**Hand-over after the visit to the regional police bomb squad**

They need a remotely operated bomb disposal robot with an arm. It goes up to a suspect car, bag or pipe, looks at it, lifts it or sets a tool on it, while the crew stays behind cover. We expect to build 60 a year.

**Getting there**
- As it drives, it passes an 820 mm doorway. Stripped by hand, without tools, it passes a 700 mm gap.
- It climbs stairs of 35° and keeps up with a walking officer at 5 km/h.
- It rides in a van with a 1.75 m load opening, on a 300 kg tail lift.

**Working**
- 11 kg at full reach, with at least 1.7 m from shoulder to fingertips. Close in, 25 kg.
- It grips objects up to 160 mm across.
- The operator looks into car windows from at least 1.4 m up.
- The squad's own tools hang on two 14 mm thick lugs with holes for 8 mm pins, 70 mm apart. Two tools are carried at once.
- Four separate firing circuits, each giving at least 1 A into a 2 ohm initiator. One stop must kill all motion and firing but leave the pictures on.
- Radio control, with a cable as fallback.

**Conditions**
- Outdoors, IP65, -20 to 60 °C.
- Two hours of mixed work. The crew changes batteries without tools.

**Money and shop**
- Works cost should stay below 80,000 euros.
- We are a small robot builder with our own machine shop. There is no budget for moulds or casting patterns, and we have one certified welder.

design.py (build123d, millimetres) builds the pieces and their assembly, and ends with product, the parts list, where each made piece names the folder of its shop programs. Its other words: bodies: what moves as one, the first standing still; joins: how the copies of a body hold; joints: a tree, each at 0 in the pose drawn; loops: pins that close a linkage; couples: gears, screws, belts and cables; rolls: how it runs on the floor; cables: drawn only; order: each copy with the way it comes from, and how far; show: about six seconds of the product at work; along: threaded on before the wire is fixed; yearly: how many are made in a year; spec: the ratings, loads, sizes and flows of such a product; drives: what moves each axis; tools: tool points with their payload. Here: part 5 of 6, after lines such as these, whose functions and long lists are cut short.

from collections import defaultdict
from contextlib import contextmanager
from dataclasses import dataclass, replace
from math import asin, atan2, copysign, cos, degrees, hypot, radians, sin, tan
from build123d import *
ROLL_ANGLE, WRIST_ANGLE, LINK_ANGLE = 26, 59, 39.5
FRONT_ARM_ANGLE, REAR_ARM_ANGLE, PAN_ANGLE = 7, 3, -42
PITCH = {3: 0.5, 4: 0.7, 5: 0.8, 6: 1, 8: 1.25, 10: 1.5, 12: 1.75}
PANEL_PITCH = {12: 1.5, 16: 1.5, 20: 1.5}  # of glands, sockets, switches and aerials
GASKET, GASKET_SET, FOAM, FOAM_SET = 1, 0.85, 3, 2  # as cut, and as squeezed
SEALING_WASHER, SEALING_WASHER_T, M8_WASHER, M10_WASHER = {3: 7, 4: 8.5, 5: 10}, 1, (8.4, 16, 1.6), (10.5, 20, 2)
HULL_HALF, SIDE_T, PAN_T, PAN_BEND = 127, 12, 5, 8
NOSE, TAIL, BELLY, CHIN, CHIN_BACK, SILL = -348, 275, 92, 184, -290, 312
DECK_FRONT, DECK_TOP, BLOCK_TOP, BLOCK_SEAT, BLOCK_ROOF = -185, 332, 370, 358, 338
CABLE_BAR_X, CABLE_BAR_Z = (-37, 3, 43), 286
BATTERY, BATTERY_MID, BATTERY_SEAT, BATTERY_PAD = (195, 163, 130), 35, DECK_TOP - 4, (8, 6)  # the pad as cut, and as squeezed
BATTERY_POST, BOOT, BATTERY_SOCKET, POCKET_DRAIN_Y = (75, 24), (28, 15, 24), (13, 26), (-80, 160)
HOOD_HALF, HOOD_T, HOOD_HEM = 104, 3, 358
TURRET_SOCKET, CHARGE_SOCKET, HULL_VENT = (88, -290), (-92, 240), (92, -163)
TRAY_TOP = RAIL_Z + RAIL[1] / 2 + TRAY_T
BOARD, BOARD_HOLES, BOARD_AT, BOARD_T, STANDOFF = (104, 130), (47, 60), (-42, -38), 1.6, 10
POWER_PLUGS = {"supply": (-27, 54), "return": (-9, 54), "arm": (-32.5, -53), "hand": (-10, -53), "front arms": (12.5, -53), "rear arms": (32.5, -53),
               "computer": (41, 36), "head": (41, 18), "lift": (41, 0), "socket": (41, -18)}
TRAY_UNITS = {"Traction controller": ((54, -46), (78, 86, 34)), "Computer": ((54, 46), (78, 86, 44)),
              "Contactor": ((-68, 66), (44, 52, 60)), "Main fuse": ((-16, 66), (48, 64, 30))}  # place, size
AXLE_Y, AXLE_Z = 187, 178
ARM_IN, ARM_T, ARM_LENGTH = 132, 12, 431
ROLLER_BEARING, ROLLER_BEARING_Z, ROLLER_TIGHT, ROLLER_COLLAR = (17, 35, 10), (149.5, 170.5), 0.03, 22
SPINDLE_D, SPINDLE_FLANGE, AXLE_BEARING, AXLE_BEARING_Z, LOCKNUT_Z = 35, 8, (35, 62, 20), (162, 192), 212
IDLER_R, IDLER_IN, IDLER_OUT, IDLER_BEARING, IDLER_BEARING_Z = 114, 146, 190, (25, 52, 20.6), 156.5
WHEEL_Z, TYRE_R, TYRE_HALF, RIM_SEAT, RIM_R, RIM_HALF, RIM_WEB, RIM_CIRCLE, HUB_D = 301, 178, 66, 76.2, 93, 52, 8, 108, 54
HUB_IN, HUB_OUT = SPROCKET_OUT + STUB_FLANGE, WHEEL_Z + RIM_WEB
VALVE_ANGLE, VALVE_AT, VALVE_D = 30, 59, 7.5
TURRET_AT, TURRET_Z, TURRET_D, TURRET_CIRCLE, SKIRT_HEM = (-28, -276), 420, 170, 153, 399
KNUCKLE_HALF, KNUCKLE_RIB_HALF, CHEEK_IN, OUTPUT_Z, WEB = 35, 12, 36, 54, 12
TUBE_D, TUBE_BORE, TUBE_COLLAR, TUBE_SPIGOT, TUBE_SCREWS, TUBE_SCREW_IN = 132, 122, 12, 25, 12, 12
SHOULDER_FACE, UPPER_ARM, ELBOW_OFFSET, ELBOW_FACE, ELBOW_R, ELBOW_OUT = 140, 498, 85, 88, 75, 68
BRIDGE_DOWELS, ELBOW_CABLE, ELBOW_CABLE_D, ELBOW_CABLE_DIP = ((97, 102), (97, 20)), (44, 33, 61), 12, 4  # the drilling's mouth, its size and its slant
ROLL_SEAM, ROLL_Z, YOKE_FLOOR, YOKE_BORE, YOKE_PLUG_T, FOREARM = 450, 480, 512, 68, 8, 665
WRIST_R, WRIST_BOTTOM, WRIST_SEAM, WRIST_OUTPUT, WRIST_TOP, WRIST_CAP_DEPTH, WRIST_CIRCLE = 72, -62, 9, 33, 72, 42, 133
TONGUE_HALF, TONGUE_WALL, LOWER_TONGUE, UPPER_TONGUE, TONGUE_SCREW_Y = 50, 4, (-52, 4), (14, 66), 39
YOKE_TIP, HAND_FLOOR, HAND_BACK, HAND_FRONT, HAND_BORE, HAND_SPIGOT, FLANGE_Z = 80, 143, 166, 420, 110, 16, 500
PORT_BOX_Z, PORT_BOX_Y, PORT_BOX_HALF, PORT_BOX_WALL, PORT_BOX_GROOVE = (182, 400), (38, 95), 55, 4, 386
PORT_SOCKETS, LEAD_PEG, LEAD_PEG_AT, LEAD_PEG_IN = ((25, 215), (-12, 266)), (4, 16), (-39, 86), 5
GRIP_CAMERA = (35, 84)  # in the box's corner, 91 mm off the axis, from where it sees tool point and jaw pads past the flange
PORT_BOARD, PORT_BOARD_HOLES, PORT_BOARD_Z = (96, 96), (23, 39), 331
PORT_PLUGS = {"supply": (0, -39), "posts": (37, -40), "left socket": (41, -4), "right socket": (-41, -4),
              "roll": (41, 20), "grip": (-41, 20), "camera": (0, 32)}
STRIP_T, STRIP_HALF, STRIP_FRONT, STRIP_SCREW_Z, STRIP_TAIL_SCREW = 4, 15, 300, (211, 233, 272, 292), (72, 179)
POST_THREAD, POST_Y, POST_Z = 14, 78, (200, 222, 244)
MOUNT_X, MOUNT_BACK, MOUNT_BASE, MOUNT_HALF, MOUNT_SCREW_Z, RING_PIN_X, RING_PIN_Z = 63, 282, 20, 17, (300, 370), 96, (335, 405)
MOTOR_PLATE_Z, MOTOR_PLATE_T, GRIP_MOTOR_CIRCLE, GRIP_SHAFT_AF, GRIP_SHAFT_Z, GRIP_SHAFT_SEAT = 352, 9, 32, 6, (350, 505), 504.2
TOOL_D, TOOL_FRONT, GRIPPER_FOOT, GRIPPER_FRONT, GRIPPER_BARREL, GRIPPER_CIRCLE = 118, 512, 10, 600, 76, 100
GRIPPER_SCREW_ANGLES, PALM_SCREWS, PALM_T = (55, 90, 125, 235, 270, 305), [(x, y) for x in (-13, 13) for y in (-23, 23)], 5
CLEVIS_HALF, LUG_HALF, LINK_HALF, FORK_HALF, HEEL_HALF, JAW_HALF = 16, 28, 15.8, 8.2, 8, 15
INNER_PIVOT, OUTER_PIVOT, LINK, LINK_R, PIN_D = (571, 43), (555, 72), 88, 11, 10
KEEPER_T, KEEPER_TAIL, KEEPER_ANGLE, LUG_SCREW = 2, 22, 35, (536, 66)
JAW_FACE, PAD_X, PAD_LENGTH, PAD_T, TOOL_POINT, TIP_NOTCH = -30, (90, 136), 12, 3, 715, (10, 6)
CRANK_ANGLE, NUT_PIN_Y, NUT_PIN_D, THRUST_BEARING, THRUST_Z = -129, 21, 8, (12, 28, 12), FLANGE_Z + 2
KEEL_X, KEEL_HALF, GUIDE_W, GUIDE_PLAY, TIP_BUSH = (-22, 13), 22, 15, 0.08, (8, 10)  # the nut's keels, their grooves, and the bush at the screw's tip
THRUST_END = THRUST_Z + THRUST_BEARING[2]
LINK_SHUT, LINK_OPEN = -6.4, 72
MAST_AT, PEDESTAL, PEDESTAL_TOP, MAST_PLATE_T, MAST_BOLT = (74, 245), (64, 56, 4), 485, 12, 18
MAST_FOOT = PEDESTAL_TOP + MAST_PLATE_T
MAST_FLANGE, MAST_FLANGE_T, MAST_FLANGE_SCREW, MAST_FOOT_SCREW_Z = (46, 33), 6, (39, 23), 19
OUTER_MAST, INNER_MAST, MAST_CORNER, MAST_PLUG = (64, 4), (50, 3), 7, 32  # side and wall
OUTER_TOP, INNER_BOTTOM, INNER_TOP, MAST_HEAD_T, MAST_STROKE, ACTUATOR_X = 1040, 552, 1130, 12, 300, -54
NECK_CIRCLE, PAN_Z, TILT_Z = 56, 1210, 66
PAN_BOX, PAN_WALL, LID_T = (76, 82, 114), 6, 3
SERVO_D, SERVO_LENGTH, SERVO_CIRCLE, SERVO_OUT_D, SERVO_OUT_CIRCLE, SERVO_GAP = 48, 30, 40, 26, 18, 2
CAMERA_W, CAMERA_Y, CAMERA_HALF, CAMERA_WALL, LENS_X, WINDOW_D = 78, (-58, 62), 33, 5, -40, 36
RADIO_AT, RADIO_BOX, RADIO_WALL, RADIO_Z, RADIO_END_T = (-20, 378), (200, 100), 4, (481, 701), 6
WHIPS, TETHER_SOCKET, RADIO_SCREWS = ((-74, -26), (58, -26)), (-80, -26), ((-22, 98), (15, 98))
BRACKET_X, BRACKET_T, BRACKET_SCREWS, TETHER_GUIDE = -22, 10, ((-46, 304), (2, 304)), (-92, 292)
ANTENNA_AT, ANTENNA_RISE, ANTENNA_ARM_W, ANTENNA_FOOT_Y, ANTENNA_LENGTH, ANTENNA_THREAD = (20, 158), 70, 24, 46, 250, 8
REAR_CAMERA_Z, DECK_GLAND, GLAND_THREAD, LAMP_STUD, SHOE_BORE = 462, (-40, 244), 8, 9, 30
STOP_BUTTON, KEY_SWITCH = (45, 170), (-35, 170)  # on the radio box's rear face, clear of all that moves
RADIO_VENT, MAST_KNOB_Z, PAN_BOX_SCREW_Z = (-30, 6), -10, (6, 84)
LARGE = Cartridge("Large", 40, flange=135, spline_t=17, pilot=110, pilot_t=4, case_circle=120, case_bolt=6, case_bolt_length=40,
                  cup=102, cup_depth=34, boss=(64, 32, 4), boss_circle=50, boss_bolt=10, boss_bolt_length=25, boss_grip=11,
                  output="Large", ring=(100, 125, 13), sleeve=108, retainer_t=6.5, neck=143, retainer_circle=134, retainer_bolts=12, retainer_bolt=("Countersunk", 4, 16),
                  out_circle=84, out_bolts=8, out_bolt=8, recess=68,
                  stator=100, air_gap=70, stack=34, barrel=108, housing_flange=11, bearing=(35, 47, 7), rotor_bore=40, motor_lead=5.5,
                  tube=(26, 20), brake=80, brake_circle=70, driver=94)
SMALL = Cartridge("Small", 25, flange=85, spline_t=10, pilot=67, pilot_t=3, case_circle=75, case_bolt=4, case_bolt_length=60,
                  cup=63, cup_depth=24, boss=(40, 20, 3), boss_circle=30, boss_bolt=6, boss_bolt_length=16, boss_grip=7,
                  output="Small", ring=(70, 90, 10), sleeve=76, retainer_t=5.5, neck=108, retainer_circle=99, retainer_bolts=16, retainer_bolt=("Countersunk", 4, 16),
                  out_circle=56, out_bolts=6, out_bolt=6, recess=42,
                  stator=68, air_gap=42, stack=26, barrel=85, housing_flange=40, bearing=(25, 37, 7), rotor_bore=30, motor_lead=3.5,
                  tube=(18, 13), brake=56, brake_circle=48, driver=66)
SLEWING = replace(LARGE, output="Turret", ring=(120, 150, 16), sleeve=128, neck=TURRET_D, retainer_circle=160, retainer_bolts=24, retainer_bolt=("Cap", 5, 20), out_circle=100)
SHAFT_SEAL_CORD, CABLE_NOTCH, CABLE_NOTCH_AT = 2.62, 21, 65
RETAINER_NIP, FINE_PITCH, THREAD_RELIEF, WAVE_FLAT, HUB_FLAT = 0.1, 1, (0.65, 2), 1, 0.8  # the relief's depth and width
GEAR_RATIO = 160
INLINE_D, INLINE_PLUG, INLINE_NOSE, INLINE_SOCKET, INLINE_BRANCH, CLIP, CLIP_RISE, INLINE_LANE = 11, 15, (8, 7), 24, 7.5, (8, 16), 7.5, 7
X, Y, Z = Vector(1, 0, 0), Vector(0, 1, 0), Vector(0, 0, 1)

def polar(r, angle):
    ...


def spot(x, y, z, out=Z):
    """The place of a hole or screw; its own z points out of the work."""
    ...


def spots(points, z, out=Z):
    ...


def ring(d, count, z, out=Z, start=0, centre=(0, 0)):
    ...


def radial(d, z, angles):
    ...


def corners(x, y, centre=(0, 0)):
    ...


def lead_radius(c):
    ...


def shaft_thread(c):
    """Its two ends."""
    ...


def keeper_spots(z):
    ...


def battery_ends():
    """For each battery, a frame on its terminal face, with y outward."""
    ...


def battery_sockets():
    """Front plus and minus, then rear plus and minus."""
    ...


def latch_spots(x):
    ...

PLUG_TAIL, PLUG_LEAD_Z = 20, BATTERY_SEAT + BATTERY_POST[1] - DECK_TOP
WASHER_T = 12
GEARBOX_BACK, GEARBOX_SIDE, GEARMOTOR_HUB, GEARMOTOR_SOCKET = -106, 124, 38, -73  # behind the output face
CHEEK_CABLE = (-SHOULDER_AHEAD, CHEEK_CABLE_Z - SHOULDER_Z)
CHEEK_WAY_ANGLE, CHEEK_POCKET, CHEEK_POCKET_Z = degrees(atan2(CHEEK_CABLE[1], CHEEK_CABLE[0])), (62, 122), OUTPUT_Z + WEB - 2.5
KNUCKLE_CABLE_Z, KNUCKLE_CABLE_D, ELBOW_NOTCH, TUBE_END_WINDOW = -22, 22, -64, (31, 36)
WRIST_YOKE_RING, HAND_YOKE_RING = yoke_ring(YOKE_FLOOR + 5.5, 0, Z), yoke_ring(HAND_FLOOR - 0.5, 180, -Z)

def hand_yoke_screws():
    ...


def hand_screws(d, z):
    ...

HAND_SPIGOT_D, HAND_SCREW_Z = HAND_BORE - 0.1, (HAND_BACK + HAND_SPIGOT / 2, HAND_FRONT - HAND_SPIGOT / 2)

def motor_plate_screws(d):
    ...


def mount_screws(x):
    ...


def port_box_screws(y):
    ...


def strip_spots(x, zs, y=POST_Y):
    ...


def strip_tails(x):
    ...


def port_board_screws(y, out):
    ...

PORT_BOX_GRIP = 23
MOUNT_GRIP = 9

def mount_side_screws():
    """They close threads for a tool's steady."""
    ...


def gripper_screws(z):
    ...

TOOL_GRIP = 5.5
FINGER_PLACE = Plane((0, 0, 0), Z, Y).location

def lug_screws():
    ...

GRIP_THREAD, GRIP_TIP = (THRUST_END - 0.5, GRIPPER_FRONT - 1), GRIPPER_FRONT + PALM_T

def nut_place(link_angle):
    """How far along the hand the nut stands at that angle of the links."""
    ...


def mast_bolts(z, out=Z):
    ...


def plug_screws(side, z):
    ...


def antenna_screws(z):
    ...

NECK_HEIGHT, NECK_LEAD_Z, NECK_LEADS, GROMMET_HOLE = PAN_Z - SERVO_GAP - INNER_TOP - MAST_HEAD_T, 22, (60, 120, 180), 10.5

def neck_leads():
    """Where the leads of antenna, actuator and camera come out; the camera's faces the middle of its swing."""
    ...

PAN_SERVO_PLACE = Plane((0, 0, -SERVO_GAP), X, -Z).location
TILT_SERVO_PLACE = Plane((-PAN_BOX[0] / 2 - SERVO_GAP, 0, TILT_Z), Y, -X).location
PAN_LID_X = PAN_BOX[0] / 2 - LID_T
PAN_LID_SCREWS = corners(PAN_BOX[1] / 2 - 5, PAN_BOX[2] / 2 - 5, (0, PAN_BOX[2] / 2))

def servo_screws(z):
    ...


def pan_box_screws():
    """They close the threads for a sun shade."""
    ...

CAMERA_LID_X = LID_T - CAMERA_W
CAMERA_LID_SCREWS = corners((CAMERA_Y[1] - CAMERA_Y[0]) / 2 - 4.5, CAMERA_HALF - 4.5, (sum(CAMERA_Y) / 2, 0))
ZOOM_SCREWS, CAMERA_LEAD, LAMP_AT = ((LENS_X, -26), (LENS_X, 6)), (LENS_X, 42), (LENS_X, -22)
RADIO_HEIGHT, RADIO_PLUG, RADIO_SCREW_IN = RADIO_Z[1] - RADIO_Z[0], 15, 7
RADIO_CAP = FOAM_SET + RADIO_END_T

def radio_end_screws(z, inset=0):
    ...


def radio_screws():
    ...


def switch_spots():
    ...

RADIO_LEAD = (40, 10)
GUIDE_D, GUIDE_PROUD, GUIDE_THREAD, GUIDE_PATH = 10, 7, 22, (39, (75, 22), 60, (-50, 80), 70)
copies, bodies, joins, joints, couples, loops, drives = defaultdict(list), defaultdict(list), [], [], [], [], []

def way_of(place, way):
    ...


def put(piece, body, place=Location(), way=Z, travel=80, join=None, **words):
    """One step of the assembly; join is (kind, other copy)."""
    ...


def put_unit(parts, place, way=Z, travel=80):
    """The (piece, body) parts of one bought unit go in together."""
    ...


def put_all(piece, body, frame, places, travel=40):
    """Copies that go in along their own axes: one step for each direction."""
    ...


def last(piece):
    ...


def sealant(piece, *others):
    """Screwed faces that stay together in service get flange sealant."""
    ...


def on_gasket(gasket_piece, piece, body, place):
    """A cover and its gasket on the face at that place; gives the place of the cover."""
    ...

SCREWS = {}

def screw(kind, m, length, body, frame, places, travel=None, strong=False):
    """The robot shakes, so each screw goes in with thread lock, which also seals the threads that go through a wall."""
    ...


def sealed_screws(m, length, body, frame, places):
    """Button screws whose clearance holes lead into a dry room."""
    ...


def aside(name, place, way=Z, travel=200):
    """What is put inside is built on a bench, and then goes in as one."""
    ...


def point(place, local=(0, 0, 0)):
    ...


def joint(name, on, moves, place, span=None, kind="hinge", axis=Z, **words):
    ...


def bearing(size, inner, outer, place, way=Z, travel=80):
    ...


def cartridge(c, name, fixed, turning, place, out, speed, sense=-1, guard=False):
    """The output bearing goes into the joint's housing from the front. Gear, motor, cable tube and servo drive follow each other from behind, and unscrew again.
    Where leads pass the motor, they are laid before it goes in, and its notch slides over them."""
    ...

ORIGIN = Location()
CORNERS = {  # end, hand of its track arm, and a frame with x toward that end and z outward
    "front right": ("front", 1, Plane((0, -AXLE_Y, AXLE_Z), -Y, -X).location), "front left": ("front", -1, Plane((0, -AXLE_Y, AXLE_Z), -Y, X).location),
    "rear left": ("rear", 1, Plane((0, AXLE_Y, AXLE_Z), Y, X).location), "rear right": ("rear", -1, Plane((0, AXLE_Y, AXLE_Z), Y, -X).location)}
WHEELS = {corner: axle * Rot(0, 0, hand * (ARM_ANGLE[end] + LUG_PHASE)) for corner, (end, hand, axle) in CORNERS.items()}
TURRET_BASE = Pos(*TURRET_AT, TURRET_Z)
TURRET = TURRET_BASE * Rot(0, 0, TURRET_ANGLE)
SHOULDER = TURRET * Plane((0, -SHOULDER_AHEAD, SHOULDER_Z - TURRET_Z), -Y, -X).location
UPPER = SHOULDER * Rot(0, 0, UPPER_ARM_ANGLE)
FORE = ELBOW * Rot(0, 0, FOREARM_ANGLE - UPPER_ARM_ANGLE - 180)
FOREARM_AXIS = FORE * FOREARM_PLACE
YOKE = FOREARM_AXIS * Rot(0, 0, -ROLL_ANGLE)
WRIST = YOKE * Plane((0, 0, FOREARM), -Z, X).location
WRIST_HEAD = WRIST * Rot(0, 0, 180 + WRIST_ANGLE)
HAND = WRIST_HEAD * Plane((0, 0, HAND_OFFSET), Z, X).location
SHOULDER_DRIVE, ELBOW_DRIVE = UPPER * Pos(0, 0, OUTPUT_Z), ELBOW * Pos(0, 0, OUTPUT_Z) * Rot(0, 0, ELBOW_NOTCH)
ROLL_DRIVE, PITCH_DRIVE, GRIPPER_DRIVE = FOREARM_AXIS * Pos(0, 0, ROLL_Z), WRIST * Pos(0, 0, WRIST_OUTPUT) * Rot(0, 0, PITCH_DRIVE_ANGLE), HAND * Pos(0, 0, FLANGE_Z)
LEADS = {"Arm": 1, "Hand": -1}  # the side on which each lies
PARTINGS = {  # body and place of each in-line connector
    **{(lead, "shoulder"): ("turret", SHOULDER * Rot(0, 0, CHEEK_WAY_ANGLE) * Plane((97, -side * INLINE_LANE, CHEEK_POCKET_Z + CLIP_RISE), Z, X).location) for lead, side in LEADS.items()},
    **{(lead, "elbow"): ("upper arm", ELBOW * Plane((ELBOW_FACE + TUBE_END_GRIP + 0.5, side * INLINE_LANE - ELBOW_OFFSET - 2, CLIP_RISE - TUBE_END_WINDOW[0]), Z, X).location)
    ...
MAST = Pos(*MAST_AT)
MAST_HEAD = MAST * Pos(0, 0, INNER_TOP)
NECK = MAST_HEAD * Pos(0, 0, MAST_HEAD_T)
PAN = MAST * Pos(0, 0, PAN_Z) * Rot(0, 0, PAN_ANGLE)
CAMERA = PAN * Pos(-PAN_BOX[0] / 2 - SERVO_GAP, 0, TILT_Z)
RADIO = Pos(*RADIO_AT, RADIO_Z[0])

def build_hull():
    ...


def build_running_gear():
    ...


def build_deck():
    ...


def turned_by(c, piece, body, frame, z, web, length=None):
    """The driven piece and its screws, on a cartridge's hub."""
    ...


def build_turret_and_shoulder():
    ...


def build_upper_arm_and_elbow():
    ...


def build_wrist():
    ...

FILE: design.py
def build_hand():
    with aside("hand yoke", HAND, travel=80):
        put("Hand yoke", "hand", HAND)
        screw("Cap", 5, 8, "hand", HAND, HAND_YOKE_RING)
    screw("Cap", 6, 35, "hand", HAND, hand_yoke_screws(), [(-90, 0, 0), (0, 0, 400)])
    put("Hand body", "hand", HAND)
    sealant("Hand yoke", "Wrist head", "Hand body")
    screw("Button", 5, 16, "hand", HAND, hand_screws(TUBE_D, HAND_SCREW_Z[0]))
    with aside("grip motor", HAND):
        put("Grip motor plate", "hand", HAND)
        motor = put_unit([("Grip gearmotor", "hand"), ("Grip gearmotor output", "grip screw")], HAND * Pos(0, 0, MOTOR_PLATE_Z), -Z)
        screw("Cap", 4, 16, "hand", HAND, ring(GRIP_MOTOR_CIRCLE, 4, MOTOR_PLATE_Z + MOTOR_PLATE_T, start=45))
    screw("Button", 5, 20, "hand", HAND, motor_plate_screws(TUBE_D))
    with aside("gripper roll", HAND):
        put("Hand nose", "hand", HAND)
        cartridge(SMALL, "gripper roll", "hand", "gripper", GRIPPER_DRIVE, GRIPPER_DRIVE, 28)
    screw("Button", 5, 16, "hand", HAND, hand_screws(TUBE_D, HAND_SCREW_Z[1]))
    with aside("port box", HAND, Y):
        put("Port box", "hand", HAND)
        ceiling = PORT_BOX_Y[1] - PORT_BOX_WALL
        put_all("Standoff", "hand", HAND, port_board_screws(ceiling, -Y), 60)
        sealed_screws(3, 10, "hand", HAND, port_board_screws(PORT_BOX_Y[1], Y))
        put("Port board", "hand", HAND * Plane((0, ceiling - STANDOFF, PORT_BOARD_Z), X, -Y).location)
        screw("Button", 3, 6, "hand", HAND, port_board_screws(ceiling - STANDOFF - BOARD_T, -Y))
        for x, way in ((-PORT_BOX_HALF, Z), (PORT_BOX_HALF + STRIP_T, -Z)):
            put("Terminal strip", "hand", HAND * Plane((x, POST_Y, 0), Z, -X).location, way)
        screw("Button", 3, 8, "hand", HAND, strip_spots(PORT_BOX_HALF + STRIP_T, STRIP_SCREW_Z) + strip_tails(PORT_BOX_HALF + STRIP_T))
        put("Lead peg", "hand", HAND * Pos(*LEAD_PEG_AT, PORT_BOX_Z[1] - LEAD_PEG_IN), travel=20, join=("glue", last("Port box")))  # a tool's leads are tied off on it
        put_all("Red binding post", "hand", HAND, strip_spots(PORT_BOX_HALF + STRIP_T, POST_Z[::2]))
        put_all("Black binding post", "hand", HAND, strip_spots(PORT_BOX_HALF + STRIP_T, POST_Z[1:2]))
        put_all("Round socket", "hand", HAND, [spot(x, PORT_BOX_Y[1], z, Y) for x, z in PORT_SOCKETS])
        put("Bullet camera", "hand", HAND * Pos(*GRIP_CAMERA, PORT_BOX_Z[1]))
    screw("Cap", 4, 30, "hand", HAND, port_box_screws(PORT_BOX_Y[0] + PORT_BOX_GRIP))
    sealant("Hand body", "Hand nose", "Port box")
    for side in (1, -1):
        mount = put("Accessory mount", "hand", HAND * Rot(0, 0, 90 - 90 * side), X)
        screw("Button", 4, 6, "hand", HAND * Rot(0, 0, 90 - 90 * side), mount_side_screws())
        for z in RING_PIN_Z:
            put("Ring pin", "hand", HAND * spot(side * RING_PIN_X, MOUNT_HALF, z, Y), join=("snap", mount))  # its balls lock until the button is pressed
    screw("Cap", 5, 16, "hand", HAND, mount_screws(MOUNT_X + MOUNT_GRIP))
    return motor


def build_gripper(motor):
    put("Grip shaft", "grip screw", HAND, travel=160)
    spindle = put("Grip screw", "grip screw", HAND)
    flange = turned_by(SMALL, "Tool flange", "gripper", HAND, FLANGE_Z, TOOL_GRIP, length=16)
    inner, outer = bearing("3001", "grip screw", "gripper", HAND * Pos(0, 0, THRUST_Z), travel=110)
    joins.extend([[inner, spindle, "press"], [outer, flange, "press"]])
    put("Thin nut M12, thread lock", "grip screw", HAND * Pos(0, 0, THRUST_END), travel=100)
    put("Gripper body", "gripper", HAND, travel=110)
    screw("Cap", 5, 16, "gripper", HAND, gripper_screws(TOOL_FRONT + GRIPPER_FOOT))
    screw("Button", 3, 6, "gripper", HAND, lug_screws())
    joint("gripper roll", "hand", "gripper", HAND * Pos(0, 0, FLANGE_Z))
    here = nut_place(LINK_ANGLE)
    place = HAND * FINGER_PLACE * Pos(here, 0)
    with aside("grip nut", HAND, travel=60):
        nut = put("Grip nut", "grip nut", place)
        for y in (-NUT_PIN_Y, NUT_PIN_Y):
            put("Nut pin", "grip nut", place * Pos(0, y, -15), join=("press", nut))
    joint("grip", "gripper", "grip nut", place, [round(nut_place(a) - here, 2) for a in (LINK_SHUT, LINK_OPEN)], "slide", X)
    joint("grip screw", "gripper", "grip screw", HAND * Pos(0, 0, FLANGE_Z))
    couples.append({"follows": "grip screw", "drive": "grip", "ratio": -360 / PITCH[12], "between": [spindle, nut]})
    drives.append({"joint": "grip", "by": motor, "rated": 2300, "peak": 2600, "speed": 4.8, "with": "gripper roll"})
    for side, turn in (("upper", 0), ("lower", 180)):
        frame = HAND * Rot(0, 0, turn) * FINGER_PLACE
        inner, outer = (frame * Pos(*pivot) * Rot(0, 0, LINK_ANGLE) for pivot in (INNER_PIVOT, OUTER_PIVOT))
        finger = frame * Pos(*INNER_PIVOT) * Pos(*polar(LINK, LINK_ANGLE))
        drive, follower, jaw = f"{side} drive link", f"{side} outer link", f"{side} finger"
        put("Drive link", drive, inner, (*polar(-1, CRANK_ANGLE), 0))
        put("Outer link", follower, outer, (*polar(1, 90 - LINK_ANGLE), 0))
        put_all("Pivot pin", "gripper", ORIGIN, [inner, outer], 70)
        keeper = frame * Pos(*INNER_PIVOT) * Rot(0, 0, KEEPER_ANGLE)
        for face in (keeper, keeper * Rot(180, 0, 0)):
            put("Pin keeper", "gripper", face * Pos(0, 0, LUG_HALF))
            screw("Flanged", 6, 10, "gripper", face, [spot(0, 0, LUG_HALF + KEEPER_T)])
            screw("Button", 3, 8, "gripper", face, [spot(KEEPER_TAIL, 0, LUG_HALF + KEEPER_T)])
        screw("Flanged", 6, 8, "gripper", outer, [spot(0, 0, LUG_HALF), spot(0, 0, -LUG_HALF, -Z)])
        with aside(jaw, finger, (*polar(1, LINK_ANGLE), 0), 60):
            blade = put("Finger", jaw, finger)
            for x in (PAD_X[0] - 2, PAD_X[1] - TIP_NOTCH[1] - PAD_LENGTH):
                put("Jaw pad", jaw, finger * Plane((x, JAW_FACE, 0), X, -Y).location, join=("glue", blade))
        for body, link in ((drive, inner), (follower, outer)):
            put("Finger pin", body, link * Pos(LINK, 0))
            screw("Flanged", 6, 8, body, link, [spot(LINK, 0, LINK_HALF), spot(LINK, 0, -LINK_HALF, -Z)])
            joint(body, "gripper", body, link)
        joint(jaw, drive, jaw, finger)
        loops.append({"between": [follower, jaw], "at": point(outer, (LINK, 0, 0)), "axis": way_of(frame, Z)})
        loops.append({"between": [drive, "grip nut"], "type": "slot", "at": point(frame, (here, NUT_PIN_Y, 0)), "axis": way_of(frame, Z),
                      "along": way_of(inner, Vector(*polar(1, CRANK_ANGLE)))})
    palm = HAND * Pos(0, 0, GRIPPER_FRONT)
    with aside("palm", palm, travel=80):
        plate = put("Palm", "gripper", palm)
        put("Tip bush", "gripper", palm, join=("press", plate))
    screw("Button", 4, 12, "gripper", palm, spots(PALM_SCREWS, PALM_T))


def build_mast():
    foot = MAST * Pos(0, 0, MAST_FOOT)
    with aside("mast plate", ORIGIN):
        put("Mast plate", "hull")
        put("Tether guide", "hull", Pos(*TETHER_GUIDE, MAST_FOOT + GUIDE_PROUD), -Z, 30)
        put("Thin nut M10, thread lock", "hull", Pos(*TETHER_GUIDE, MAST_FOOT), travel=20)
        actuator = put_unit([("Mast actuator rod", "hull"), ("Mast actuator", "mast", MAST_HEAD * Pos(ACTUATOR_X, 0))], foot * Pos(ACTUATOR_X, 0))
        screw("Cap", 8, 25, "hull", MAST, [spot(ACTUATOR_X, 0, PEDESTAL_TOP, -Z)])
    put("Mast foot", "hull", foot)
    screw("Cap", 8, 50, "hull", foot, mast_bolts(23))
    screw("Cap", 6, 16, "hull", foot, spots(corners(*MAST_FLANGE_SCREW), MAST_FLANGE_T))
    with aside("mast", ORIGIN, travel=80):
        put("Outer mast", "hull", foot * Pos(0, 0, MAST_FLANGE_T))
        with aside("inner mast", ORIGIN, travel=620):
            put("Inner mast", "mast", MAST * Pos(0, 0, INNER_BOTTOM))
            put("Mast shoe", "mast", MAST * Pos(0, 0, INNER_BOTTOM), -Z)
            screw("Button", 4, 8, "mast", MAST, plug_screws(INNER_MAST[0], INNER_BOTTOM + MAST_PLUG / 2))
        put("Mast guide", "hull", MAST * Pos(0, 0, OUTER_TOP), travel=140)
        screw("Button", 4, 6, "hull", MAST, plug_screws(OUTER_MAST[0], OUTER_TOP - MAST_PLUG / 2))
    screw("Button", 6, 12, "hull", foot, plug_screws(OUTER_MAST[0], MAST_FOOT_SCREW_Z))
    joint("mast lift", "hull", "mast", MAST * Pos(0, 0, OUTER_TOP), (0, MAST_STROKE), "slide")
    drives.append({"joint": "mast lift", "by": actuator, "rated": 400, "peak": 600, "speed": 25})  # it has no brake: its screw locks itself


def build_pan_head():
    with aside("pan head", ORIGIN):
        put("Pan-tilt box", "pan head", PAN)
        pan = put_unit([("Head servo", "pan head"), ("Head servo output", "mast", MAST * Pos(0, 0, PAN_Z) * PAN_SERVO_PLACE)], PAN * PAN_SERVO_PLACE, [(0, 0, -9), (80, 0, 0)])
        tilt = put_unit([("Head servo", "pan head"), ("Head servo output", "camera")], PAN * TILT_SERVO_PLACE, -Z)
        for place in (PAN_SERVO_PLACE, TILT_SERVO_PLACE):
            screw("Button", 3, 10, "pan head", PAN * place, servo_screws(-SERVO_GAP))
        sealant("Pan-tilt box", pan[0], tilt[0])
        lid = on_gasket("Pan-tilt gasket", "Pan-tilt lid", "pan head", PAN * Plane((PAN_LID_X, 0, 0), Y, X).location)
        screw("Button", 3, 10, "pan head", lid, spots(PAN_LID_SCREWS, LID_T))
        screw("Button", 3, 6, "pan head", PAN, pan_box_screws())
        housing = put("Camera housing", "camera", CAMERA, -X)
        sealant("Camera housing", tilt[1])
        screw("Cap", 3, 10, "camera", PAN * TILT_SERVO_PLACE, ring(SERVO_OUT_CIRCLE, 4, CAMERA_WALL))
        put("Camera window", "camera", CAMERA * spot(LENS_X, CAMERA_Y[0] + 3, 0, -Y), join=("glue", housing))
        put("Lamp", "camera", CAMERA * Pos(*LAMP_AT, CAMERA_HALF))
        put("Thin nut M8, thread lock", "camera", CAMERA * Pos(*LAMP_AT, CAMERA_HALF - LAMP_STUD), [(0, 0, -8), (-100, 0, 0)])
        put("Zoom camera", "camera", CAMERA, -X)
        sealed_screws(3, 12, "camera", CAMERA, spots(ZOOM_SCREWS, -CAMERA_HALF, -Z))
        put("Gland", "camera", CAMERA * spot(*CAMERA_LEAD, -CAMERA_HALF, -Z))
        lid = on_gasket("Camera gasket", "Camera lid", "camera", CAMERA * Plane((CAMERA_LID_X, 0, 0), Y, -X).location)
        screw("Button", 3, 10, "camera", lid, spots(CAMERA_LID_SCREWS, LID_T))
    joint("camera pan", "mast", "pan head", PAN, (-180 - PAN_ANGLE, 180 - PAN_ANGLE))
    joint("camera tilt", "pan head", "camera", CAMERA, (-90, 90), axis=X)
    drives.append({"joint": "camera pan", "by": pan, "rated": 4, "peak": 8, "speed": 60})
    drives.append({"joint": "camera tilt", "by": tilt, "rated": 4, "peak": 8, "speed": 60})


def build_mast_head():
    with aside("mast head", ORIGIN):
        put("Mast head", "mast", MAST_HEAD)
        neck = put("Pan neck", "mast", NECK)
        for place in neck_leads():
            put("Grommet", "mast", NECK * place, travel=12, join=("press", neck))
        screw("Cap", 4, 12, "mast", NECK, ring(NECK_CIRCLE, 4, 6, start=45))
        put("Antenna arm", "mast", NECK)
        screw("Cap", 4, 16, "mast", NECK, antenna_screws(8))
        put("Video antenna", "mast", NECK * Pos(*ANTENNA_AT, ANTENNA_RISE))
        put("Antenna stub", "mast", NECK * Pos(*ANTENNA_AT, ANTENNA_RISE + ANTENNA_LENGTH))
        build_pan_head()
        screw("Cap", 3, 10, "mast", NECK, ring(SERVO_OUT_CIRCLE, 4, NECK_HEIGHT - 5, -Z), 130)
    screw("Button", 5, 12, "mast", MAST_HEAD, plug_screws(INNER_MAST[0], -MAST_PLUG / 2))
    put_all("Mast knob", "mast", MAST_HEAD, radial(INNER_MAST[0], MAST_KNOB_Z, (0,)), 20)
    screw("Cap", 8, 25, "mast", MAST_HEAD, [spot(ACTUATOR_X, 0, MAST_HEAD_T)])


def build_radio():
    with aside("radio", ORIGIN, [(0, 0, 5), (0, 200, 0)]):
        box = put("Radio box", "hull", RADIO)
        put("Radio bracket", "hull", ORIGIN, -Y, join=("weld", box))  # TIG fillets
        put("Radio", "hull", RADIO, travel=240)
        sealed_screws(4, 12, "hull", RADIO, radio_screws())
        for piece, place in zip(("Stop button", "Key switch"), switch_spots()):
            put(piece, "hull", RADIO * place)
        for piece, z, way in (("Radio bottom", 0, -1), ("Radio top", RADIO_HEIGHT, 1)):
            put("Radio gasket", "hull", RADIO * Pos(0, 0, z + (way * FOAM_SET - FOAM) / 2), Z * way)
            put(piece, "hull", RADIO * Pos(0, 0, z + way * FOAM_SET), Z * way)
        sealed_screws(4, 12, "hull", RADIO, radio_end_screws(RADIO_SCREW_IN) + radio_end_screws(RADIO_HEIGHT - RADIO_SCREW_IN))
        put_all("Whip", "hull", RADIO, spots(WHIPS, RADIO_HEIGHT + RADIO_CAP))
        put("Vent", "hull", RADIO * Pos(*RADIO_VENT, RADIO_HEIGHT + RADIO_CAP))
        put("Mast gland", "hull", RADIO * Plane((*RADIO_LEAD, -RADIO_CAP), X, -Z).location)
        put("Radio socket", "hull", RADIO * spot(*TETHER_SOCKET, -RADIO_CAP, -Z))
    screw("Cap", 6, 20, "hull", ORIGIN, spots(BRACKET_SCREWS, MAST_FOOT + BRACKET_T))


def battery_lead(side):
    """In a battery's end frame: the corner between boot and plug, and the plug's place."""
    corner, socket = Vector(side * 44, BOOT[1] / 2), Vector(side * BATTERY_SOCKET[0], BATTERY_SOCKET[1])
    return corner, Plane(socket + Z * (DECK_TOP - BATTERY_SEAT), corner - socket, Z).location

def build_batteries_and_wheels():
    """Each battery keeps its two short leads; with their plugs pulled, it lifts out. Turned round, it doesn't go in."""
    for k, end in enumerate(battery_ends()):
        place = end * Pos(0, -BATTERY[1] / 2)
        with aside(f"battery {k + 1}", place, travel=160):
            battery = put("Battery", "hull", place)
            for piece, side in (("Fused terminal boot", 1), ("Terminal boot", -1)):
                put(piece, "hull", end * Plane((side * BATTERY_POST[0], 0, BATTERY_POST[1]), X, Y).location, travel=20)
            if not k:
                put("Battery pad", "hull", Plane((0, BATTERY_MID - BATTERY_PAD[0] / 2, BATTERY_SEAT + BATTERY[2] / 2), X, Y).location, travel=20, join=("glue", battery))
        for j, side in enumerate((1, -1)):
            put("Battery plug", "hull", end * battery_lead(side)[1], travel=30, join=("snap", f"Battery socket-{2 * k + j + 1}"))
    put("Battery hood", "hull", travel=160)
    for turn in (0, 180):
        put_unit([("Latch", "hull"), ("Latch keeper", "hull")], Pos(0, BATTERY_MID) * Rot(0, 0, turn), X)
    screw("Button", 3, 6, "hull", ORIGIN, latch_spots(HOOD_HALF + 3))
    screw("Cap", 4, 12, "hull", ORIGIN, keeper_spots(DECK_TOP + 4))
    for corner, axle in WHEELS.items():
        wheel = f"{corner} wheel"
        with aside(wheel, axle):
            put("Outer rim", wheel, axle)
            tyre = put_unit([("Tyre", wheel, CORNERS[corner][2] * Pos(0, 0, WHEEL_Z)), ("Tyre valve", wheel)], axle * Rot(0, 0, VALVE_ANGLE), -Z, 160)
            joins.append([*tyre, "glue"])  # the valve comes vulcanised onto the tube
            put("Inner rim", wheel, axle, -Z)
            screw("Cap", 6, 16, wheel, axle, ring(RIM_CIRCLE, 6, WHEEL_Z - RIM_WEB, -Z))
        put("Wheel washer", wheel, axle * Pos(0, 0, HUB_OUT))
        put("Wheel lever", wheel, Pos(*point(axle, (0, 0, HUB_OUT + WASHER_T))) * Plane((0, 0, 0), (0, -0.5, -0.866), way_of(axle, Z)).location)


build_hull()
build_running_gear()
build_deck()
build_batteries_and_wheels()
build_turret_and_shoulder()
build_upper_arm_and_elbow()
build_wrist()
build_gripper(build_hand())
build_mast()
build_radio()
build_mast_head()

# ---- Cables

cables = []
MOTOR, POWER, ARM_LEAD, FEED, TRUNK, DROP, BRANCH, SIGNAL, WIRE = 13, 9, 8, 7.5, 7, 6, 4.5, 3.5, 2  # diameters


def cable(d, *legs, finish="black rubber"):
    """Legs of (body, frame, corners ...); each corner is bent to three diameters."""
    way = [(body, (frame * Pos(*corner)).position) for body, frame, *points in legs for corner in points]
    runs = [(b[1] - a[1]).normalized() for a, b in zip(way, way[1:])]
    radius, through = 3.05 * d, [(*way[0], runs[0])]
    for (body, corner), before, after in zip(way[1:], runs, runs[1:]):
        half = radians(before.get_angle(after)) / 2
        if half < 0.01:
            through.append((body, corner, after))
            continue
        crown = corner + (after - before).normalized() * radius * (1 / cos(half) - 1)
        through += [(body, corner - before * radius * tan(half), before), *[(body, crown, (before + after).normalized())] * (half > 0.4), (body, corner + after * radius * tan(half), after)]
    through.append((*way[-1], runs[-1]))
    cables.append({"d": d, "finish": finish, "through": [[body, [round(v, 2) for v in at], [round(v, 4) for v in heading]] for body, at, heading in through]})


def in_hull(*points):
    return "hull", ORIGIN, *points


def above(at, z):
    return at[0], at[1], z


def arch(d, start, end, z, *by, finish="black rubber"):
    """Straight up or down from each end to a level run inside the hull."""
    cable(d, in_hull(start, above(start, z), *[above(at, z) for at in by], above(end, z), end), finish=finish)


def terminal(unit, x, end):
    at, size = TRAY_UNITS[unit]
    return at[0] + x, at[1] + end * size[1] / 4, TRAY_TOP + size[2]


def power_plug(name, shift=0):
    x, y = POWER_PLUGS[name]
    return BOARD_AT[0] + x + shift, BOARD_AT[1] + y, TRAY_TOP + STANDOFF + BOARD_T


def port_plug(name, y=PORT_BOX_Y[1] - PORT_BOX_WALL - STANDOFF - BOARD_T, pin=(0, 0)):
    return PORT_PLUGS[name][0] + pin[0], y, PORT_BOARD_Z + PORT_PLUGS[name][1] + pin[1]


def plug_back(c, angle):
    """On a servo drive's plug, from behind."""
    return above(polar(c.driver / 2 - 8, angle), c.end - c.plug_t)


def plug_side(c, angle, out, across=0):
    """On a plug's outer (1) or inner (-1) side."""
    return above(tuple(Vector(c.driver / 2 - 8 + 4 * out, across).rotate(Axis.Z, angle)), c.end - c.plug_t + 1)


def lane(k):
    """The ways through a five-way gland."""
    return polar(3.5, 90 * k) if k < 4 else (0, 0)


def beside(at, offset):
    return at[0] + offset[0], at[1] + offset[1]


def coil(k):
    """One of four leads that wind up the inner mast together, with enough turns for its stroke, and narrower than the shoe's bore."""
    start, turns, pitch = 90 * k, 14, 30
    turning = [(*polar(SHOE_BORE / 2 - 4, start + 45 * step), INNER_BOTTOM + MAST_PLUG + 40 + pitch * step / 8) for step in range(8 * turns + 1)]
    turning[0], turning[-1] = above(turning[0], turning[0][2] - 10), above(turning[-1], turning[-1][2] + 10)
    return ("hull", MAST, above(lane(k), INNER_BOTTOM + MAST_PLUG), *turning[:4]), ("mast", MAST, *turning[4:], above(lane(k), INNER_TOP - MAST_PLUG - 14))


def up_the_mast(k, z, *before):
    return in_hull(*before, above(beside(MAST_AT, lane(k)), z)), *coil(k)


def up_to_the_radio(k, z):
    """From a level run in the hull, through both glands."""
    low, high = beside(DECK_GLAND, lane(k)), beside(point(RADIO, (*RADIO_LEAD, 0)), lane(k))
    return above(low, z), above(low, 385), above(high, 420)


def rising(start, z):
    return start, above(start, z)


def in_radio(k, z, *points):
    return "hull", RADIO, above(beside(RADIO_LEAD, lane(k)), z), *points


def wire_batteries():
    for end in battery_ends():
        for side, finish in ((1, "red rubber"), (-1, "black rubber")):
            corner, plug = battery_lead(side)
            cable(POWER, ("hull", end, (side * (BATTERY_POST[0] - BOOT[0] / 2), corner.Y, BATTERY_POST[1]), (corner.X, corner.Y, BATTERY_POST[1])),
                  ("hull", end * plug, (PLUG_TAIL, 0, PLUG_LEAD_Z)), finish=finish)
    front_plus, front_minus, rear_plus, rear_minus = (above(at, DECK_TOP - 26) for at in battery_sockets())
    arch(POWER, front_plus, rear_minus, 277)
    arch(POWER, rear_plus, terminal("Main fuse", 12, 1), 267, finish="red rubber")
    arch(POWER, terminal("Main fuse", 2, -1), terminal("Contactor", -6, 1), 297, finish="red rubber")
    arch(POWER, terminal("Contactor", 8, -1), terminal("Traction controller", -26, 1), 297, finish="red rubber")
    arch(POWER, front_minus, terminal("Traction controller", -10, 1), 272)
    charge = above(CHARGE_SOCKET, DECK_TOP - 13)
    arch(SIGNAL, (charge[0] + 2, *charge[1:]), terminal("Main fuse", -14, 1), 284, finish="red rubber")
    arch(SIGNAL, (charge[0] - 2, *charge[1:]), terminal("Traction controller", 2, 1), 288)


def wire_hull():
    arch(FEED, terminal("Contactor", -10, -1), terminal("Main fuse", 14, -1), 292, finish="red rubber")
    arch(FEED, terminal("Main fuse", -12, -1), power_plug("supply"), 274, finish="red rubber")
    arch(FEED, terminal("Traction controller", 10, 1), power_plug("return"), 266)
    key, stop = ((x, RADIO_BOX[1] / 2 - 10 - tail, z) for (x, z), tail in ((KEY_SWITCH, 20), (STOP_BUTTON, 28)))
    for k, start, z, dx in ((2, terminal("Main fuse", -4, 1), 278, -3), (1, terminal("Computer", -28, 1), 274, 3)):
        cable(SIGNAL, in_hull(*rising(start, z), *up_to_the_radio(k, z)), in_radio(k, 70, (key[0] + dx, 2, 130), (key[0] + dx, 2, key[2]), (key[0] + dx, *key[1:])), finish="red rubber")
    cable(WIRE, ("hull", RADIO, (key[0], key[1], key[2] + 3), (key[0], 2, key[2] + 3), (stop[0], 2, stop[2] + 3), (stop[0], stop[1], stop[2] + 3)))
    cable(WIRE, in_hull(*rising(terminal("Contactor", -14, 1), 282), *up_to_the_radio(4, 282)), in_radio(4, 90, (stop[0], 2, 130), (stop[0], 2, stop[2] - 3), (stop[0], stop[1], stop[2] - 3)))
    arch(WIRE, terminal("Contactor", 14, 1), terminal("Traction controller", 20, 1), 280)
    top = AXLE_Z + GEARBOX_SIDE / 2
    arch(MOTOR, terminal("Traction controller", 14, -1), (64, -AXLE_Y + 14, top), 284)
    arch(MOTOR, terminal("Traction controller", -20, -1), (-64, AXLE_Y - 14, top), 284)
    for name, corner, *by in (("front arms", "front right"), ("rear arms", "rear left", (-41, 45, 250), (-41, 88, 252))):
        face = CORNERS[corner][2] * Pos(0, 0, ARM_IN)
        plug = plug_side(LARGE, 150, 1)
        turn = point(face, above(polar(80, 150), plug[2] + 2))
        cable(TRUNK, in_hull(*rising(power_plug(name), 256), *by, above(turn, 256), turn, point(face, above(plug, plug[2] + 2))))
    plug = point(TURRET_BASE, plug_back(SLEWING, 30))
    cable(ARM_LEAD, in_hull(*rising(power_plug("arm"), 246), (-10, -135, 242), above(plug, 236), plug))
    arch(BRANCH, power_plug("computer"), terminal("Computer", -28, -1), 268)
    arch(SIGNAL, terminal("Computer", 28, -1), terminal("Traction controller", 28, 1), 264)
    arch(BRANCH, power_plug("socket"), above(TURRET_SOCKET, BLOCK_TOP - 13), 296)
    gap, nose = sum(CABLE_BAR_X[1:]) / 2, NOSE + PAN_T + 2
    cable(SIGNAL, in_hull(*rising(terminal("Computer", -14, -1), 284), (gap + 20, -250, 284), (gap + 16, nose + 14, 310), (gap, nose, 310), (gap, nose, 277)))
    cable(SIGNAL, in_hull(*rising(terminal("Computer", -16, 1), 270), *up_to_the_radio(0, 270)), in_radio(0, 17, (50, -20, 27), (50, -20, 40)))
    for x, y in WHIPS:
        cable(WIRE, ("hull", RADIO, (0.85 * x, y, 180), (0.85 * x, y, 190), (x, y, 202), (x, y, RADIO_HEIGHT + RADIO_CAP - 16)))
    cable(WIRE, ("hull", RADIO, (*TETHER_SOCKET, 16 - RADIO_CAP), (*TETHER_SOCKET, 20), (-62, TETHER_SOCKET[1], 30), (-62, TETHER_SOCKET[1], 40)))


def to_plug(lead, parting, run=8):
    return *PARTINGS[lead, parting], (0, 0, INLINE_PLUG + run), (0, 0, INLINE_PLUG)


def from_socket(lead, parting, run=8, y=0):
    return *PARTINGS[lead, parting], (0, y, -INLINE_SOCKET), (0, y, -INLINE_SOCKET - run)


def wire_arm():
    """The arm lead and the hand lead lie side by side as far as the elbow. Each hangs in a loop under the turret, and has slack in the upper arm to draw the elbow off and unplug it."""
    way, rear, gap, r, low = CHEEK_POCKET_Z + CLIP_RISE, plug_side(LARGE, 0, 1)[2], ARM_LEAD / 2, (LARGE.barrel + ARM_LEAD) / 2 + 0.3, KNUCKLE_CABLE_Z - OUTPUT_Z
    loop, cheek, inlet = 165 - TURRET_Z, SHOULDER * Rot(0, 0, CHEEK_WAY_ANGLE), plug_side(LARGE, 30, 1, -8)

    def up_the_turret(lead):
        side, hole = LEADS[lead], hypot(*CHEEK_CABLE)
        return (("hull", TURRET_BASE, (0, 5 * side, SLEWING.end)), ("turret", TURRET, (0, gap * side, SLEWING.floor)),
                ("turret", SHOULDER, (*beside(CHEEK_CABLE, (-gap * side, 0)), 0)), ("turret", cheek, (hole + 5, -gap * side, way + 4)), to_plug(lead, "shoulder"))

    def into_the_shoulder(lead):
        y = -gap * LEADS[lead]
        return from_socket(lead, "shoulder", 4), ("turret", cheek, (45, y + 2.7, way + 3), (0, y + 1, way + 3), (0, y + 1, OUTPUT_Z - 20))

    def up_the_arm(lead, z):
        y = gap * LEADS[lead]
        slack = [(SHOULDER_FACE + 70 + 52 * k, 10 * y * (1 - k), 10 * y * (-1) ** k) for k in range(3)]
        return ("upper arm", SHOULDER_DRIVE, (r, y, z), (r, y, low + y / 5), (SHOULDER_FACE + 30, y, low)), ("upper arm", UPPER, *slack), to_plug(lead, "elbow", 18)

    def round_the_elbow(lead, z):
        y = gap * LEADS[lead]
        return from_socket(lead, "elbow", 28), ("upper arm", ELBOW_DRIVE, (r, y, low + y / 5), (r, y, z))

    plug = plug_back(SLEWING, 270)
    cable(ARM_LEAD, ("hull", TURRET_BASE, plug, above(plug, plug[2] - 20), (0, -48, loop), (0, 5, loop)), *up_the_turret("Arm"))
    cable(ARM_LEAD, *into_the_shoulder("Arm"), ("upper arm", SHOULDER_DRIVE, (4.5, 3, -60), (4.5, 3, rear - 6), plug_side(LARGE, 150, -1, 4)))
    cable(ARM_LEAD, ("upper arm", SHOULDER_DRIVE, inlet), *up_the_arm("Arm", LARGE.end))
    cable(ARM_LEAD, *round_the_elbow("Arm", LARGE.end), ("upper arm", ELBOW_DRIVE, inlet))
    drop, (x, y, z) = (TURRET_AT[0] + 49, TURRET_AT[1] - 5), ELBOW_CABLE
    cable(TRUNK, in_hull(*rising(power_plug("hand"), 262), (drop[0], -150, 262), above(drop, 262), above(drop, 190), (TURRET_AT[0], drop[1], 190)), *up_the_turret("Hand"))
    cable(TRUNK, *into_the_shoulder("Hand"), ("upper arm", SHOULDER_DRIVE, (-3, -gap, -60), (-3, -gap, rear)), *up_the_arm("Hand", rear))
    cable(TRUNK, *round_the_elbow("Hand", rear), ("upper arm", ELBOW_DRIVE, (-3, -gap, rear), (-3, -gap, -80)),
          ("forearm", FORE, (0, 0, 20), (0, 0, z + 1), (y, y, z + 1), (99, y, z - 4), (99, y + 12, 0), (140, y + 12, 0)),
          ("forearm", FOREARM_AXIS, above(polar(50, 150), 200), above(polar(50, 150), 315)), to_plug("Hand", "forearm", 25))


def wire_wrist():
    """The hand lead runs past both drives with all its cores; each drive hangs on a branch. The bights in the forearm let roll housing and wrist be drawn off."""
    plug, bight = plug_back(SMALL, 30), point(ROLL_DRIVE.inverse() * PARTINGS["Hand", "forearm"][1], (0, 0, -INLINE_SOCKET - 60))[2]
    cable(DROP, from_socket("Hand", "forearm", 60, INLINE_BRANCH), ("forearm", ROLL_DRIVE, above(plug, bight), plug))
    cable(TRUNK, from_socket("Hand", "forearm", 60), ("forearm", ROLL_DRIVE, (0, 0, bight), (0, 0, SMALL.end)), ("wrist", YOKE, (0, 0, ROLL_Z - 20), (0, 0, ROLL_Z)), to_plug("Hand", "wrist", 14))
    end, rear = Vector(SMALL.driver / 2 - 8, 9, SMALL.end - 4).rotate(Axis.Z, 30), WRIST_OUTPUT + plug[2] - 5
    cable(DROP, from_socket("Hand", "wrist", 8, INLINE_BRANCH), ("wrist", WRIST, above(polar(50, 35), -30), above(polar(50, 40), WRIST_OUTPUT + end.Z)), ("wrist", PITCH_DRIVE, tuple(end)))
    cable(TRUNK, from_socket("Hand", "wrist"), ("wrist", WRIST, (51, 0, -30), (51, 0, rear), (0, 0, rear), (0, 0, -50)),
          ("hand", WRIST_HEAD, (0, 0, 10), (0, 0, UPPER_TONGUE[1] - TONGUE_WALL - CLIP_RISE)), to_plug("Hand", "hand"))
    cable(TRUNK, from_socket("Hand", "hand", 14), ("hand", WRIST_HEAD, (HAND_FLOOR + 14, 0, 48)), ("hand", HAND, (14, 34, 235), port_plug("supply", 34), port_plug("supply")))


def wire_hand():
    end = Vector(SMALL.driver / 2 - 8, 9, SMALL.end - 4).rotate(Axis.Z, 30)
    cable(BRANCH, ("hand", HAND, port_plug("roll"), port_plug("roll", 52)), ("hand", GRIPPER_DRIVE, tuple(end + Vector(*polar(26, 120))), tuple(end)))
    cable(SIGNAL, ("hand", HAND, port_plug("grip"), port_plug("grip", 48), (-10, 48, 306), (-10, 18.5, 306)))
    cable(SIGNAL, ("hand", HAND, port_plug("camera"), port_plug("camera", 58), (GRIP_CAMERA[0], 58, PORT_BOX_Z[1] - 15), (GRIP_CAMERA[0], GRIP_CAMERA[1] - 4.5, PORT_BOX_Z[1] - 15)))
    for (x, z), name, y in zip(PORT_SOCKETS, ("left socket", "right socket"), (48, 52)):
        cable(SIGNAL, ("hand", HAND, port_plug(name), port_plug(name, y), (x, y, z), (x, PORT_BOX_Y[1] - 13, z)))
    for side in (1, -1):
        for k, z in enumerate(POST_Z):
            x, y, pin = side * (PORT_BOX_HALF - 24), 58 + 3 * k, (2.5 * (1 - k), -1.25 * side)
            cable(WIRE, ("hand", HAND, port_plug("posts", pin=pin), port_plug("posts", y, pin), (x - 14 * side, y, z), (x - 14 * side, POST_Y, z), (x, POST_Y, z)))


def wire_mast():
    cable(WIRE, in_hull(*rising(terminal("Computer", 20, 1), 262), above(MAST_AT, 262), above(MAST_AT, DECK_TOP + 20)), ("hull", MAST, (7, 7, REAR_CAMERA_Z - 40), (1, 10.7, REAR_CAMERA_Z - 12), (1, 10.7, REAR_CAMERA_Z - 4)))
    out, top, back = NECK_LEAD_Z, PAN_WALL + SERVO_LENGTH, PAN_WALL + SERVO_LENGTH - PAN_BOX[0] / 2
    antenna, actuator, camera = ([above(polar(r, angle), out) for r in (3.5, 42)] for angle in NECK_LEADS)
    cable(SIGNAL, *up_the_mast(3, 266, *rising(power_plug("head"), 266)), ("mast", NECK, (0, -3.5, out + 10), (0, 0, NECK_HEIGHT - 14), (0, 0, NECK_HEIGHT)),
          ("pan head", PAN, (0, 0, top + 2), (24, 0, 58), (24, 0, 84), (back, 0, 84)))
    cable(WIRE, ("pan head", PAN, (12, 14, top), (12, 14, 72), (back, 14, 72)))
    cable(SIGNAL, ("hull", RADIO, (28, -20, 40), (28, -20, 27), above(beside(RADIO_LEAD, lane(3)), 17)), *up_the_mast(0, 266, *up_to_the_radio(3, 266)[::-1]),
          ("mast", NECK, *antenna, (42, 60, out), (42, 125, 36), (*ANTENNA_AT, 36), (*ANTENNA_AT, ANTENNA_RISE - 16)))
    cable(SIGNAL, *up_the_mast(1, 272, *rising(power_plug("lift"), 272)), ("mast", NECK, *actuator, (ACTUATOR_X - 6, 46, out), (ACTUATOR_X - 6, 46, -MAST_HEAD_T - 2)))
    bight = (-40, -42, out), (14, -46, out), (14, -76, out), (-66, -64, out + 4), (-74, 6, out + 12)  # its slack for pan and tilt
    cable(SIGNAL, *up_the_mast(2, 277, *rising(terminal("Computer", -2, 1), 277)), ("mast", NECK, *camera, *bight),
          ("camera", CAMERA, (*CAMERA_LEAD, -CAMERA_HALF - 36), (*CAMERA_LEAD, 0), (LENS_X, 24, 0)), finish="#d8d4b8 rubber")
    cable(WIRE, ("camera", CAMERA, (*LAMP_AT, CAMERA_HALF - LAMP_STUD), (*LAMP_AT, CAMERA_WALL - CAMERA_HALF + 48)))


def wire_cartridges():
    for c in (LARGE, SMALL):
        for k, place in enumerate(copies[f"{c.name} stator"]):
            body = next(name for name, members in bodies.items() if f"{c.name} stator-{k + 1}" in members)
            cable(c.motor_lead, (body, place, (lead_radius(c), 0, c.stator_end), (lead_radius(c), 0, c.driver_z)))
            cable(1.2, (body, place, (0, -c.brake / 2, c.brake_z - 5), (0, -c.brake / 2 - 4, c.brake_z - 5), (0, -c.brake / 2 - 4, c.driver_z)))


wire_batteries()
wire_hull()
wire_arm()
wire_wrist()
wire_hand()
wire_mast()
wire_cartridges()

# ---- Pieces

GREY, LIGHT_GREY, BLUE, BRIGHT, BLACK = "#666664 paint", "#9fa3a3 paint", "#1565b8 paint", "aluminium", "black plastic"
ALU, HARD_ALU, SHEET_ALU, STEEL, STAINLESS, ACETAL = "aluminium 6061-T6", "aluminium 7075-T6", "aluminium 5052-H32", "alloy steel 42CrMo4", "stainless steel 303", "acetal (POM)"
MADE = {
    (ALU, GREY): ["Left hull side", "Right hull side", "Track tensioner", "Sill frame", "Deck", "Turret block", "Driven track arm", "Trailing track arm", "Sprocket", "Idler", "Turret base", "Turret head", "Shoulder drive cheek",
                  "Shoulder idle cheek", "Cheek cover", "Deep cap", "Flat cap", "Elbow rear cap", "Shoulder rear cover", "Shoulder knuckle", "Elbow knuckle", "Tube end", "Upper arm tube",
                  "Elbow drive cheek", "Elbow idle cheek", "Elbow bridge", "Forearm tube", "Roll housing", "Wrist yoke", "Wrist housing", "Wrist head", "Wrist cap", "Wrist lid",
                  "Hand yoke", "Hand body", "Hand nose", "Port box", "Accessory mount", "Tool flange", "Mast pedestal", "Mast plate", "Outer mast", "Mast head", "Pan neck",
                  "Antenna arm", "Pan-tilt box", "Camera housing", "Harness cover"],
    (HARD_ALU, GREY): ["Gripper body", "Drive link", "Outer link", "Finger"],
    (SHEET_ALU, GREY): ["Hull pan", "Sprocket flange", "Battery hood", "Turret lid", "Service hatch", "Palm", "Pan-tilt lid", "Camera lid"],
    (ALU, LIGHT_GREY): ["Radio box", "Radio top", "Radio bottom", "Radio bracket"],
    (ALU, "#d4d6d8 paint"): ["Outer rim", "Inner rim"],
    (ALU, BLUE): ["Idler cap"],
    (ALU, BRIGHT): ["Cross tube", "Cable bar", "Large motor housing", "Small motor housing", "Large cable tube", "Small cable tube", "Grip motor plate", "Mast foot", "Inner mast",
                    "Axle case", "Pivot case", "Tray rail", "Large retainer", "Small retainer", "Clutch ring", "Roller spacer"],
    (HARD_ALU, BRIGHT): ["Large hub", "Small hub", "Turret hub", "Pivot hub", "Large clamp ring", "Small clamp ring", "Turret retainer"],
    (SHEET_ALU, BRIGHT): ["Tray"],
    (STEEL, "zinc steel"): ["Spindle", "Stub axle", "Half shaft", "Idler pin", "Tension nut"],
    (STEEL, "blackened steel"): ["Large rotor shaft", "Small rotor shaft", "Large encoder nut", "Small encoder nut", "Bearing spacer", "Grip shaft"],
    (STAINLESS, "stainless steel"): ["Clutch hub", "Roller sleeve", "Wheel washer", "Pivot pin", "Finger pin", "Grip screw", "Large seal sleeve", "Small seal sleeve", "Turret seal sleeve"],
    ("stainless steel 304", "stainless steel"): ["Pin keeper"],
    ("stainless steel 304", "dark grey paint"): ["Tether guide"],
    ("phosphor bronze", "bronze"): ["Grip nut"],
    (ALU, "#3c3c3c paint"): ["Tension roller", "Bogie roller"],
    (ACETAL, "#3c3c3c plastic"): ["Mast guide", "Mast shoe"],
    (ACETAL, "#1565b8 plastic"): ["Terminal strip", "Roller cap"],
    ("rubber EPDM", "black rubber"): ["Drive camera gasket", "Turret gasket", "Cheek gasket", "Cap gasket", "Rear cover gasket", "Elbow gasket", "Yoke plug", "Wrist gasket", "Harness gasket",
                                      "Pan-tilt gasket", "Camera gasket", "Hatch gasket", "Jaw pad"],
    ("foam", "black rubber"): ["Deck gasket", "Radio gasket", "Battery pad"],  # closed-cell EPDM
    ("PA12", BLACK): ["Cable guard"],
    ("FR4", "green plastic"): ["Power board", "Port board"],
}


def thread(place, m, depth, male=False, pitch=None):
    return {"male": male, "d": m, "pitch": pitch or PITCH[m], "from": point(place), "to": point(place, (0, 0, -depth))}


def female(places, m, depth):
    return [thread(place, m, depth) for place in places]


def male(m, length):
    return [thread(ORIGIN, m, length, True)]


def panel_thread(m, length):
    return [thread(ORIGIN, m, length, True, PANEL_PITCH[m])]


def fine_thread(d, z0, z1, male=False):
    return [thread(Pos(0, 0, z1), d, z1 - z0, male, FINE_PITCH)]


def bought(name, material, finish, grams, threads=()):
    return {"bought": name, "material": material, "finish": finish, "grams": grams, **({"threads": list(threads)} if threads else {})}


pieces = {name: {"folder": name.lower().replace(" ", "_").replace("-", "_"), "material": material, "finish": finish} for (material, finish), names in MADE.items() for name in names}
pieces["Grip screw"]["threads"] = [thread(Pos(0, 0, GRIP_THREAD[1]), 12, GRIP_THREAD[1] - GRIP_THREAD[0], True)]
pieces["Tether guide"]["threads"] = male(GUIDE_D, GUIDE_THREAD)
pieces["Grip nut"]["threads"] = [thread(spot(KEEL_X[1], 0, 0, X), 12, KEEL_X[1] - KEEL_X[0])]
for c in (LARGE, SMALL):
    pieces[f"{c.name} rotor shaft"]["threads"] = fine_thread(c.nut_thread, *shaft_thread(c), True)
    pieces[f"{c.name} encoder nut"]["threads"] = fine_thread(c.nut_thread, shaft_thread(c)[0], c.nut_z)
    pieces[f"{c.name} cable tube"]["threads"] = fine_thread(c.tube_thread, c.tube_pilot[1] + THREAD_RELIEF[1], c.floor, True)
for c in (LARGE, SMALL, SLEWING):
    pieces[f"{c.output} hub"]["threads"] = fine_thread(c.tube_thread, c.tube_pilot[1], c.floor)
for c, motor, amps, brake, grams in ((LARGE, "24 V 5.6 N m", 24, "6 N m", (790, 230, 680, 850, 520, 323, 23)), (SMALL, "24 V 1.3 N m", 10, "2 N m", (195, 65, 160, 330, 110, 144, 17))):
    reducer = f"strain wave gear component set size {c.size}, {GEAR_RATIO}:1, cup type, hollow wave generator"
    motor, brake = f"frameless brushless motor {c.stator} x {c.stack}, {motor}", f"spring-applied brake 24 V, {brake}"
    pieces |= {
        f"{c.name} reducer case": bought(reducer, "steel", "steel", grams[0]),
        f"{c.name} reducer output": bought(reducer, "steel", "steel", grams[1]),
        f"{c.name} wave generator": bought(reducer, "steel", "steel", grams[2]),
        f"{c.name} stator": bought(motor, "steel", "copper", grams[3]),
        f"{c.name} rotor": bought(motor, "steel", "blackened steel", grams[4]),
        f"{c.name} brake": bought(brake, "steel", "zinc steel", grams[5]),
        f"{c.name} brake hub": bought(brake, "steel", "steel", grams[6]),
        f"{c.name} motor encoder": bought(f"magnetic encoder ring, bore {c.motor_ring[0]}", "steel", "blackened steel", 14),
        f"{c.name} output encoder": bought(f"absolute magnetic encoder ring, bore {c.output_ring[0]}", "steel", "blackened steel", 12),
        f"{c.name} servo drive": bought(f"ring servo drive {c.driver} mm, 24 V {amps} A, CAN, two encoder read heads, brake output", "aluminium", "green plastic", c.driver),
        f"{c.name} dowel": {"bought": "ISO2338 {}x{}".format(*c.dowel)},
    }
for c, grams in ((LARGE, 500), (SMALL, 170), (SLEWING, 800)):
    name = "crossed roller bearing {} x {} x {}".format(*c.ring)
    pieces |= {f"{c.output} roller bearing {part} ring": bought(name, "bearing steel 100Cr6", "steel", grams // 2) for part in ("inner", "outer")}
    pieces[f"{c.output} shaft seal"] = bought(f"X-ring {c.sleeve} x {SHAFT_SEAL_CORD}", "rubber NBR", "black rubber", 2)
BEARINGS = {"6807": LARGE.bearing, "6805": SMALL.bearing, "3007": AXLE_BEARING, "3205": IDLER_BEARING, "3001": THRUST_BEARING, "6003": ROLLER_BEARING}
TIGHT_BEARINGS = ("3007", "3205", "6003")  # their outer rings turn, and sit tight in aluminium, so they have the larger clearance
for size, (bore, d, width) in BEARINGS.items():
    name, grams = f"sealed {'double row ' * (size[0] == '3')}ball bearing {size}-2RS{' C3' * (size in TIGHT_BEARINGS)}, {bore} x {d} x {width}", 0.0043 * (d * d - bore * bore) * width
    pieces[f"Bearing {size} inner ring"] = bought(name, "bearing steel 100Cr6", "steel", round(0.3 * grams))
    pieces[f"Bearing {size} outer ring"] = bought(name, "bearing steel 100Cr6", "steel", round(0.7 * grams))
STANDARD = {"Cap": "ISO4762", "Button": "ISO7380", "Countersunk": "ISO10642"}
for name, (kind, m, length) in SCREWS.items():
    finish = "zinc steel" if "10.9" in name or m >= (5 if kind == "Cap" else 8) else "stainless steel"  # all zinc-plated screws are of class 10.9
    pieces[name] = {"bought": f"{STANDARD[kind]} M{m}x{length}", "finish": finish} if kind in STANDARD else bought(
        f"flanged button head screw ISO 7380-2 M{m}x{length}", "stainless steel 304", "stainless steel", 4, male(m, length))
pieces |= {f"Thin nut M{m}, thread lock": {"bought": f"ISO4035 M{m}", "finish": "stainless steel"} for m in (8, 10, 12)}
pieces |= {f"Sealing washer M{m}": bought(f"bonded sealing washer M{m}, {d} x {SEALING_WASHER_T}", "stainless steel 304", "stainless steel", 0.3) for m, d in SEALING_WASHER.items()}
TYRE = "pneumatic tyre 14 x 5.00-6, snow tread, with tube and bent valve"
GEARMOTOR = "brushless right-angle hypoid gear motor 24 V 1200 W, 3200 rpm, 38:1, hollow output, braked, with encoder"
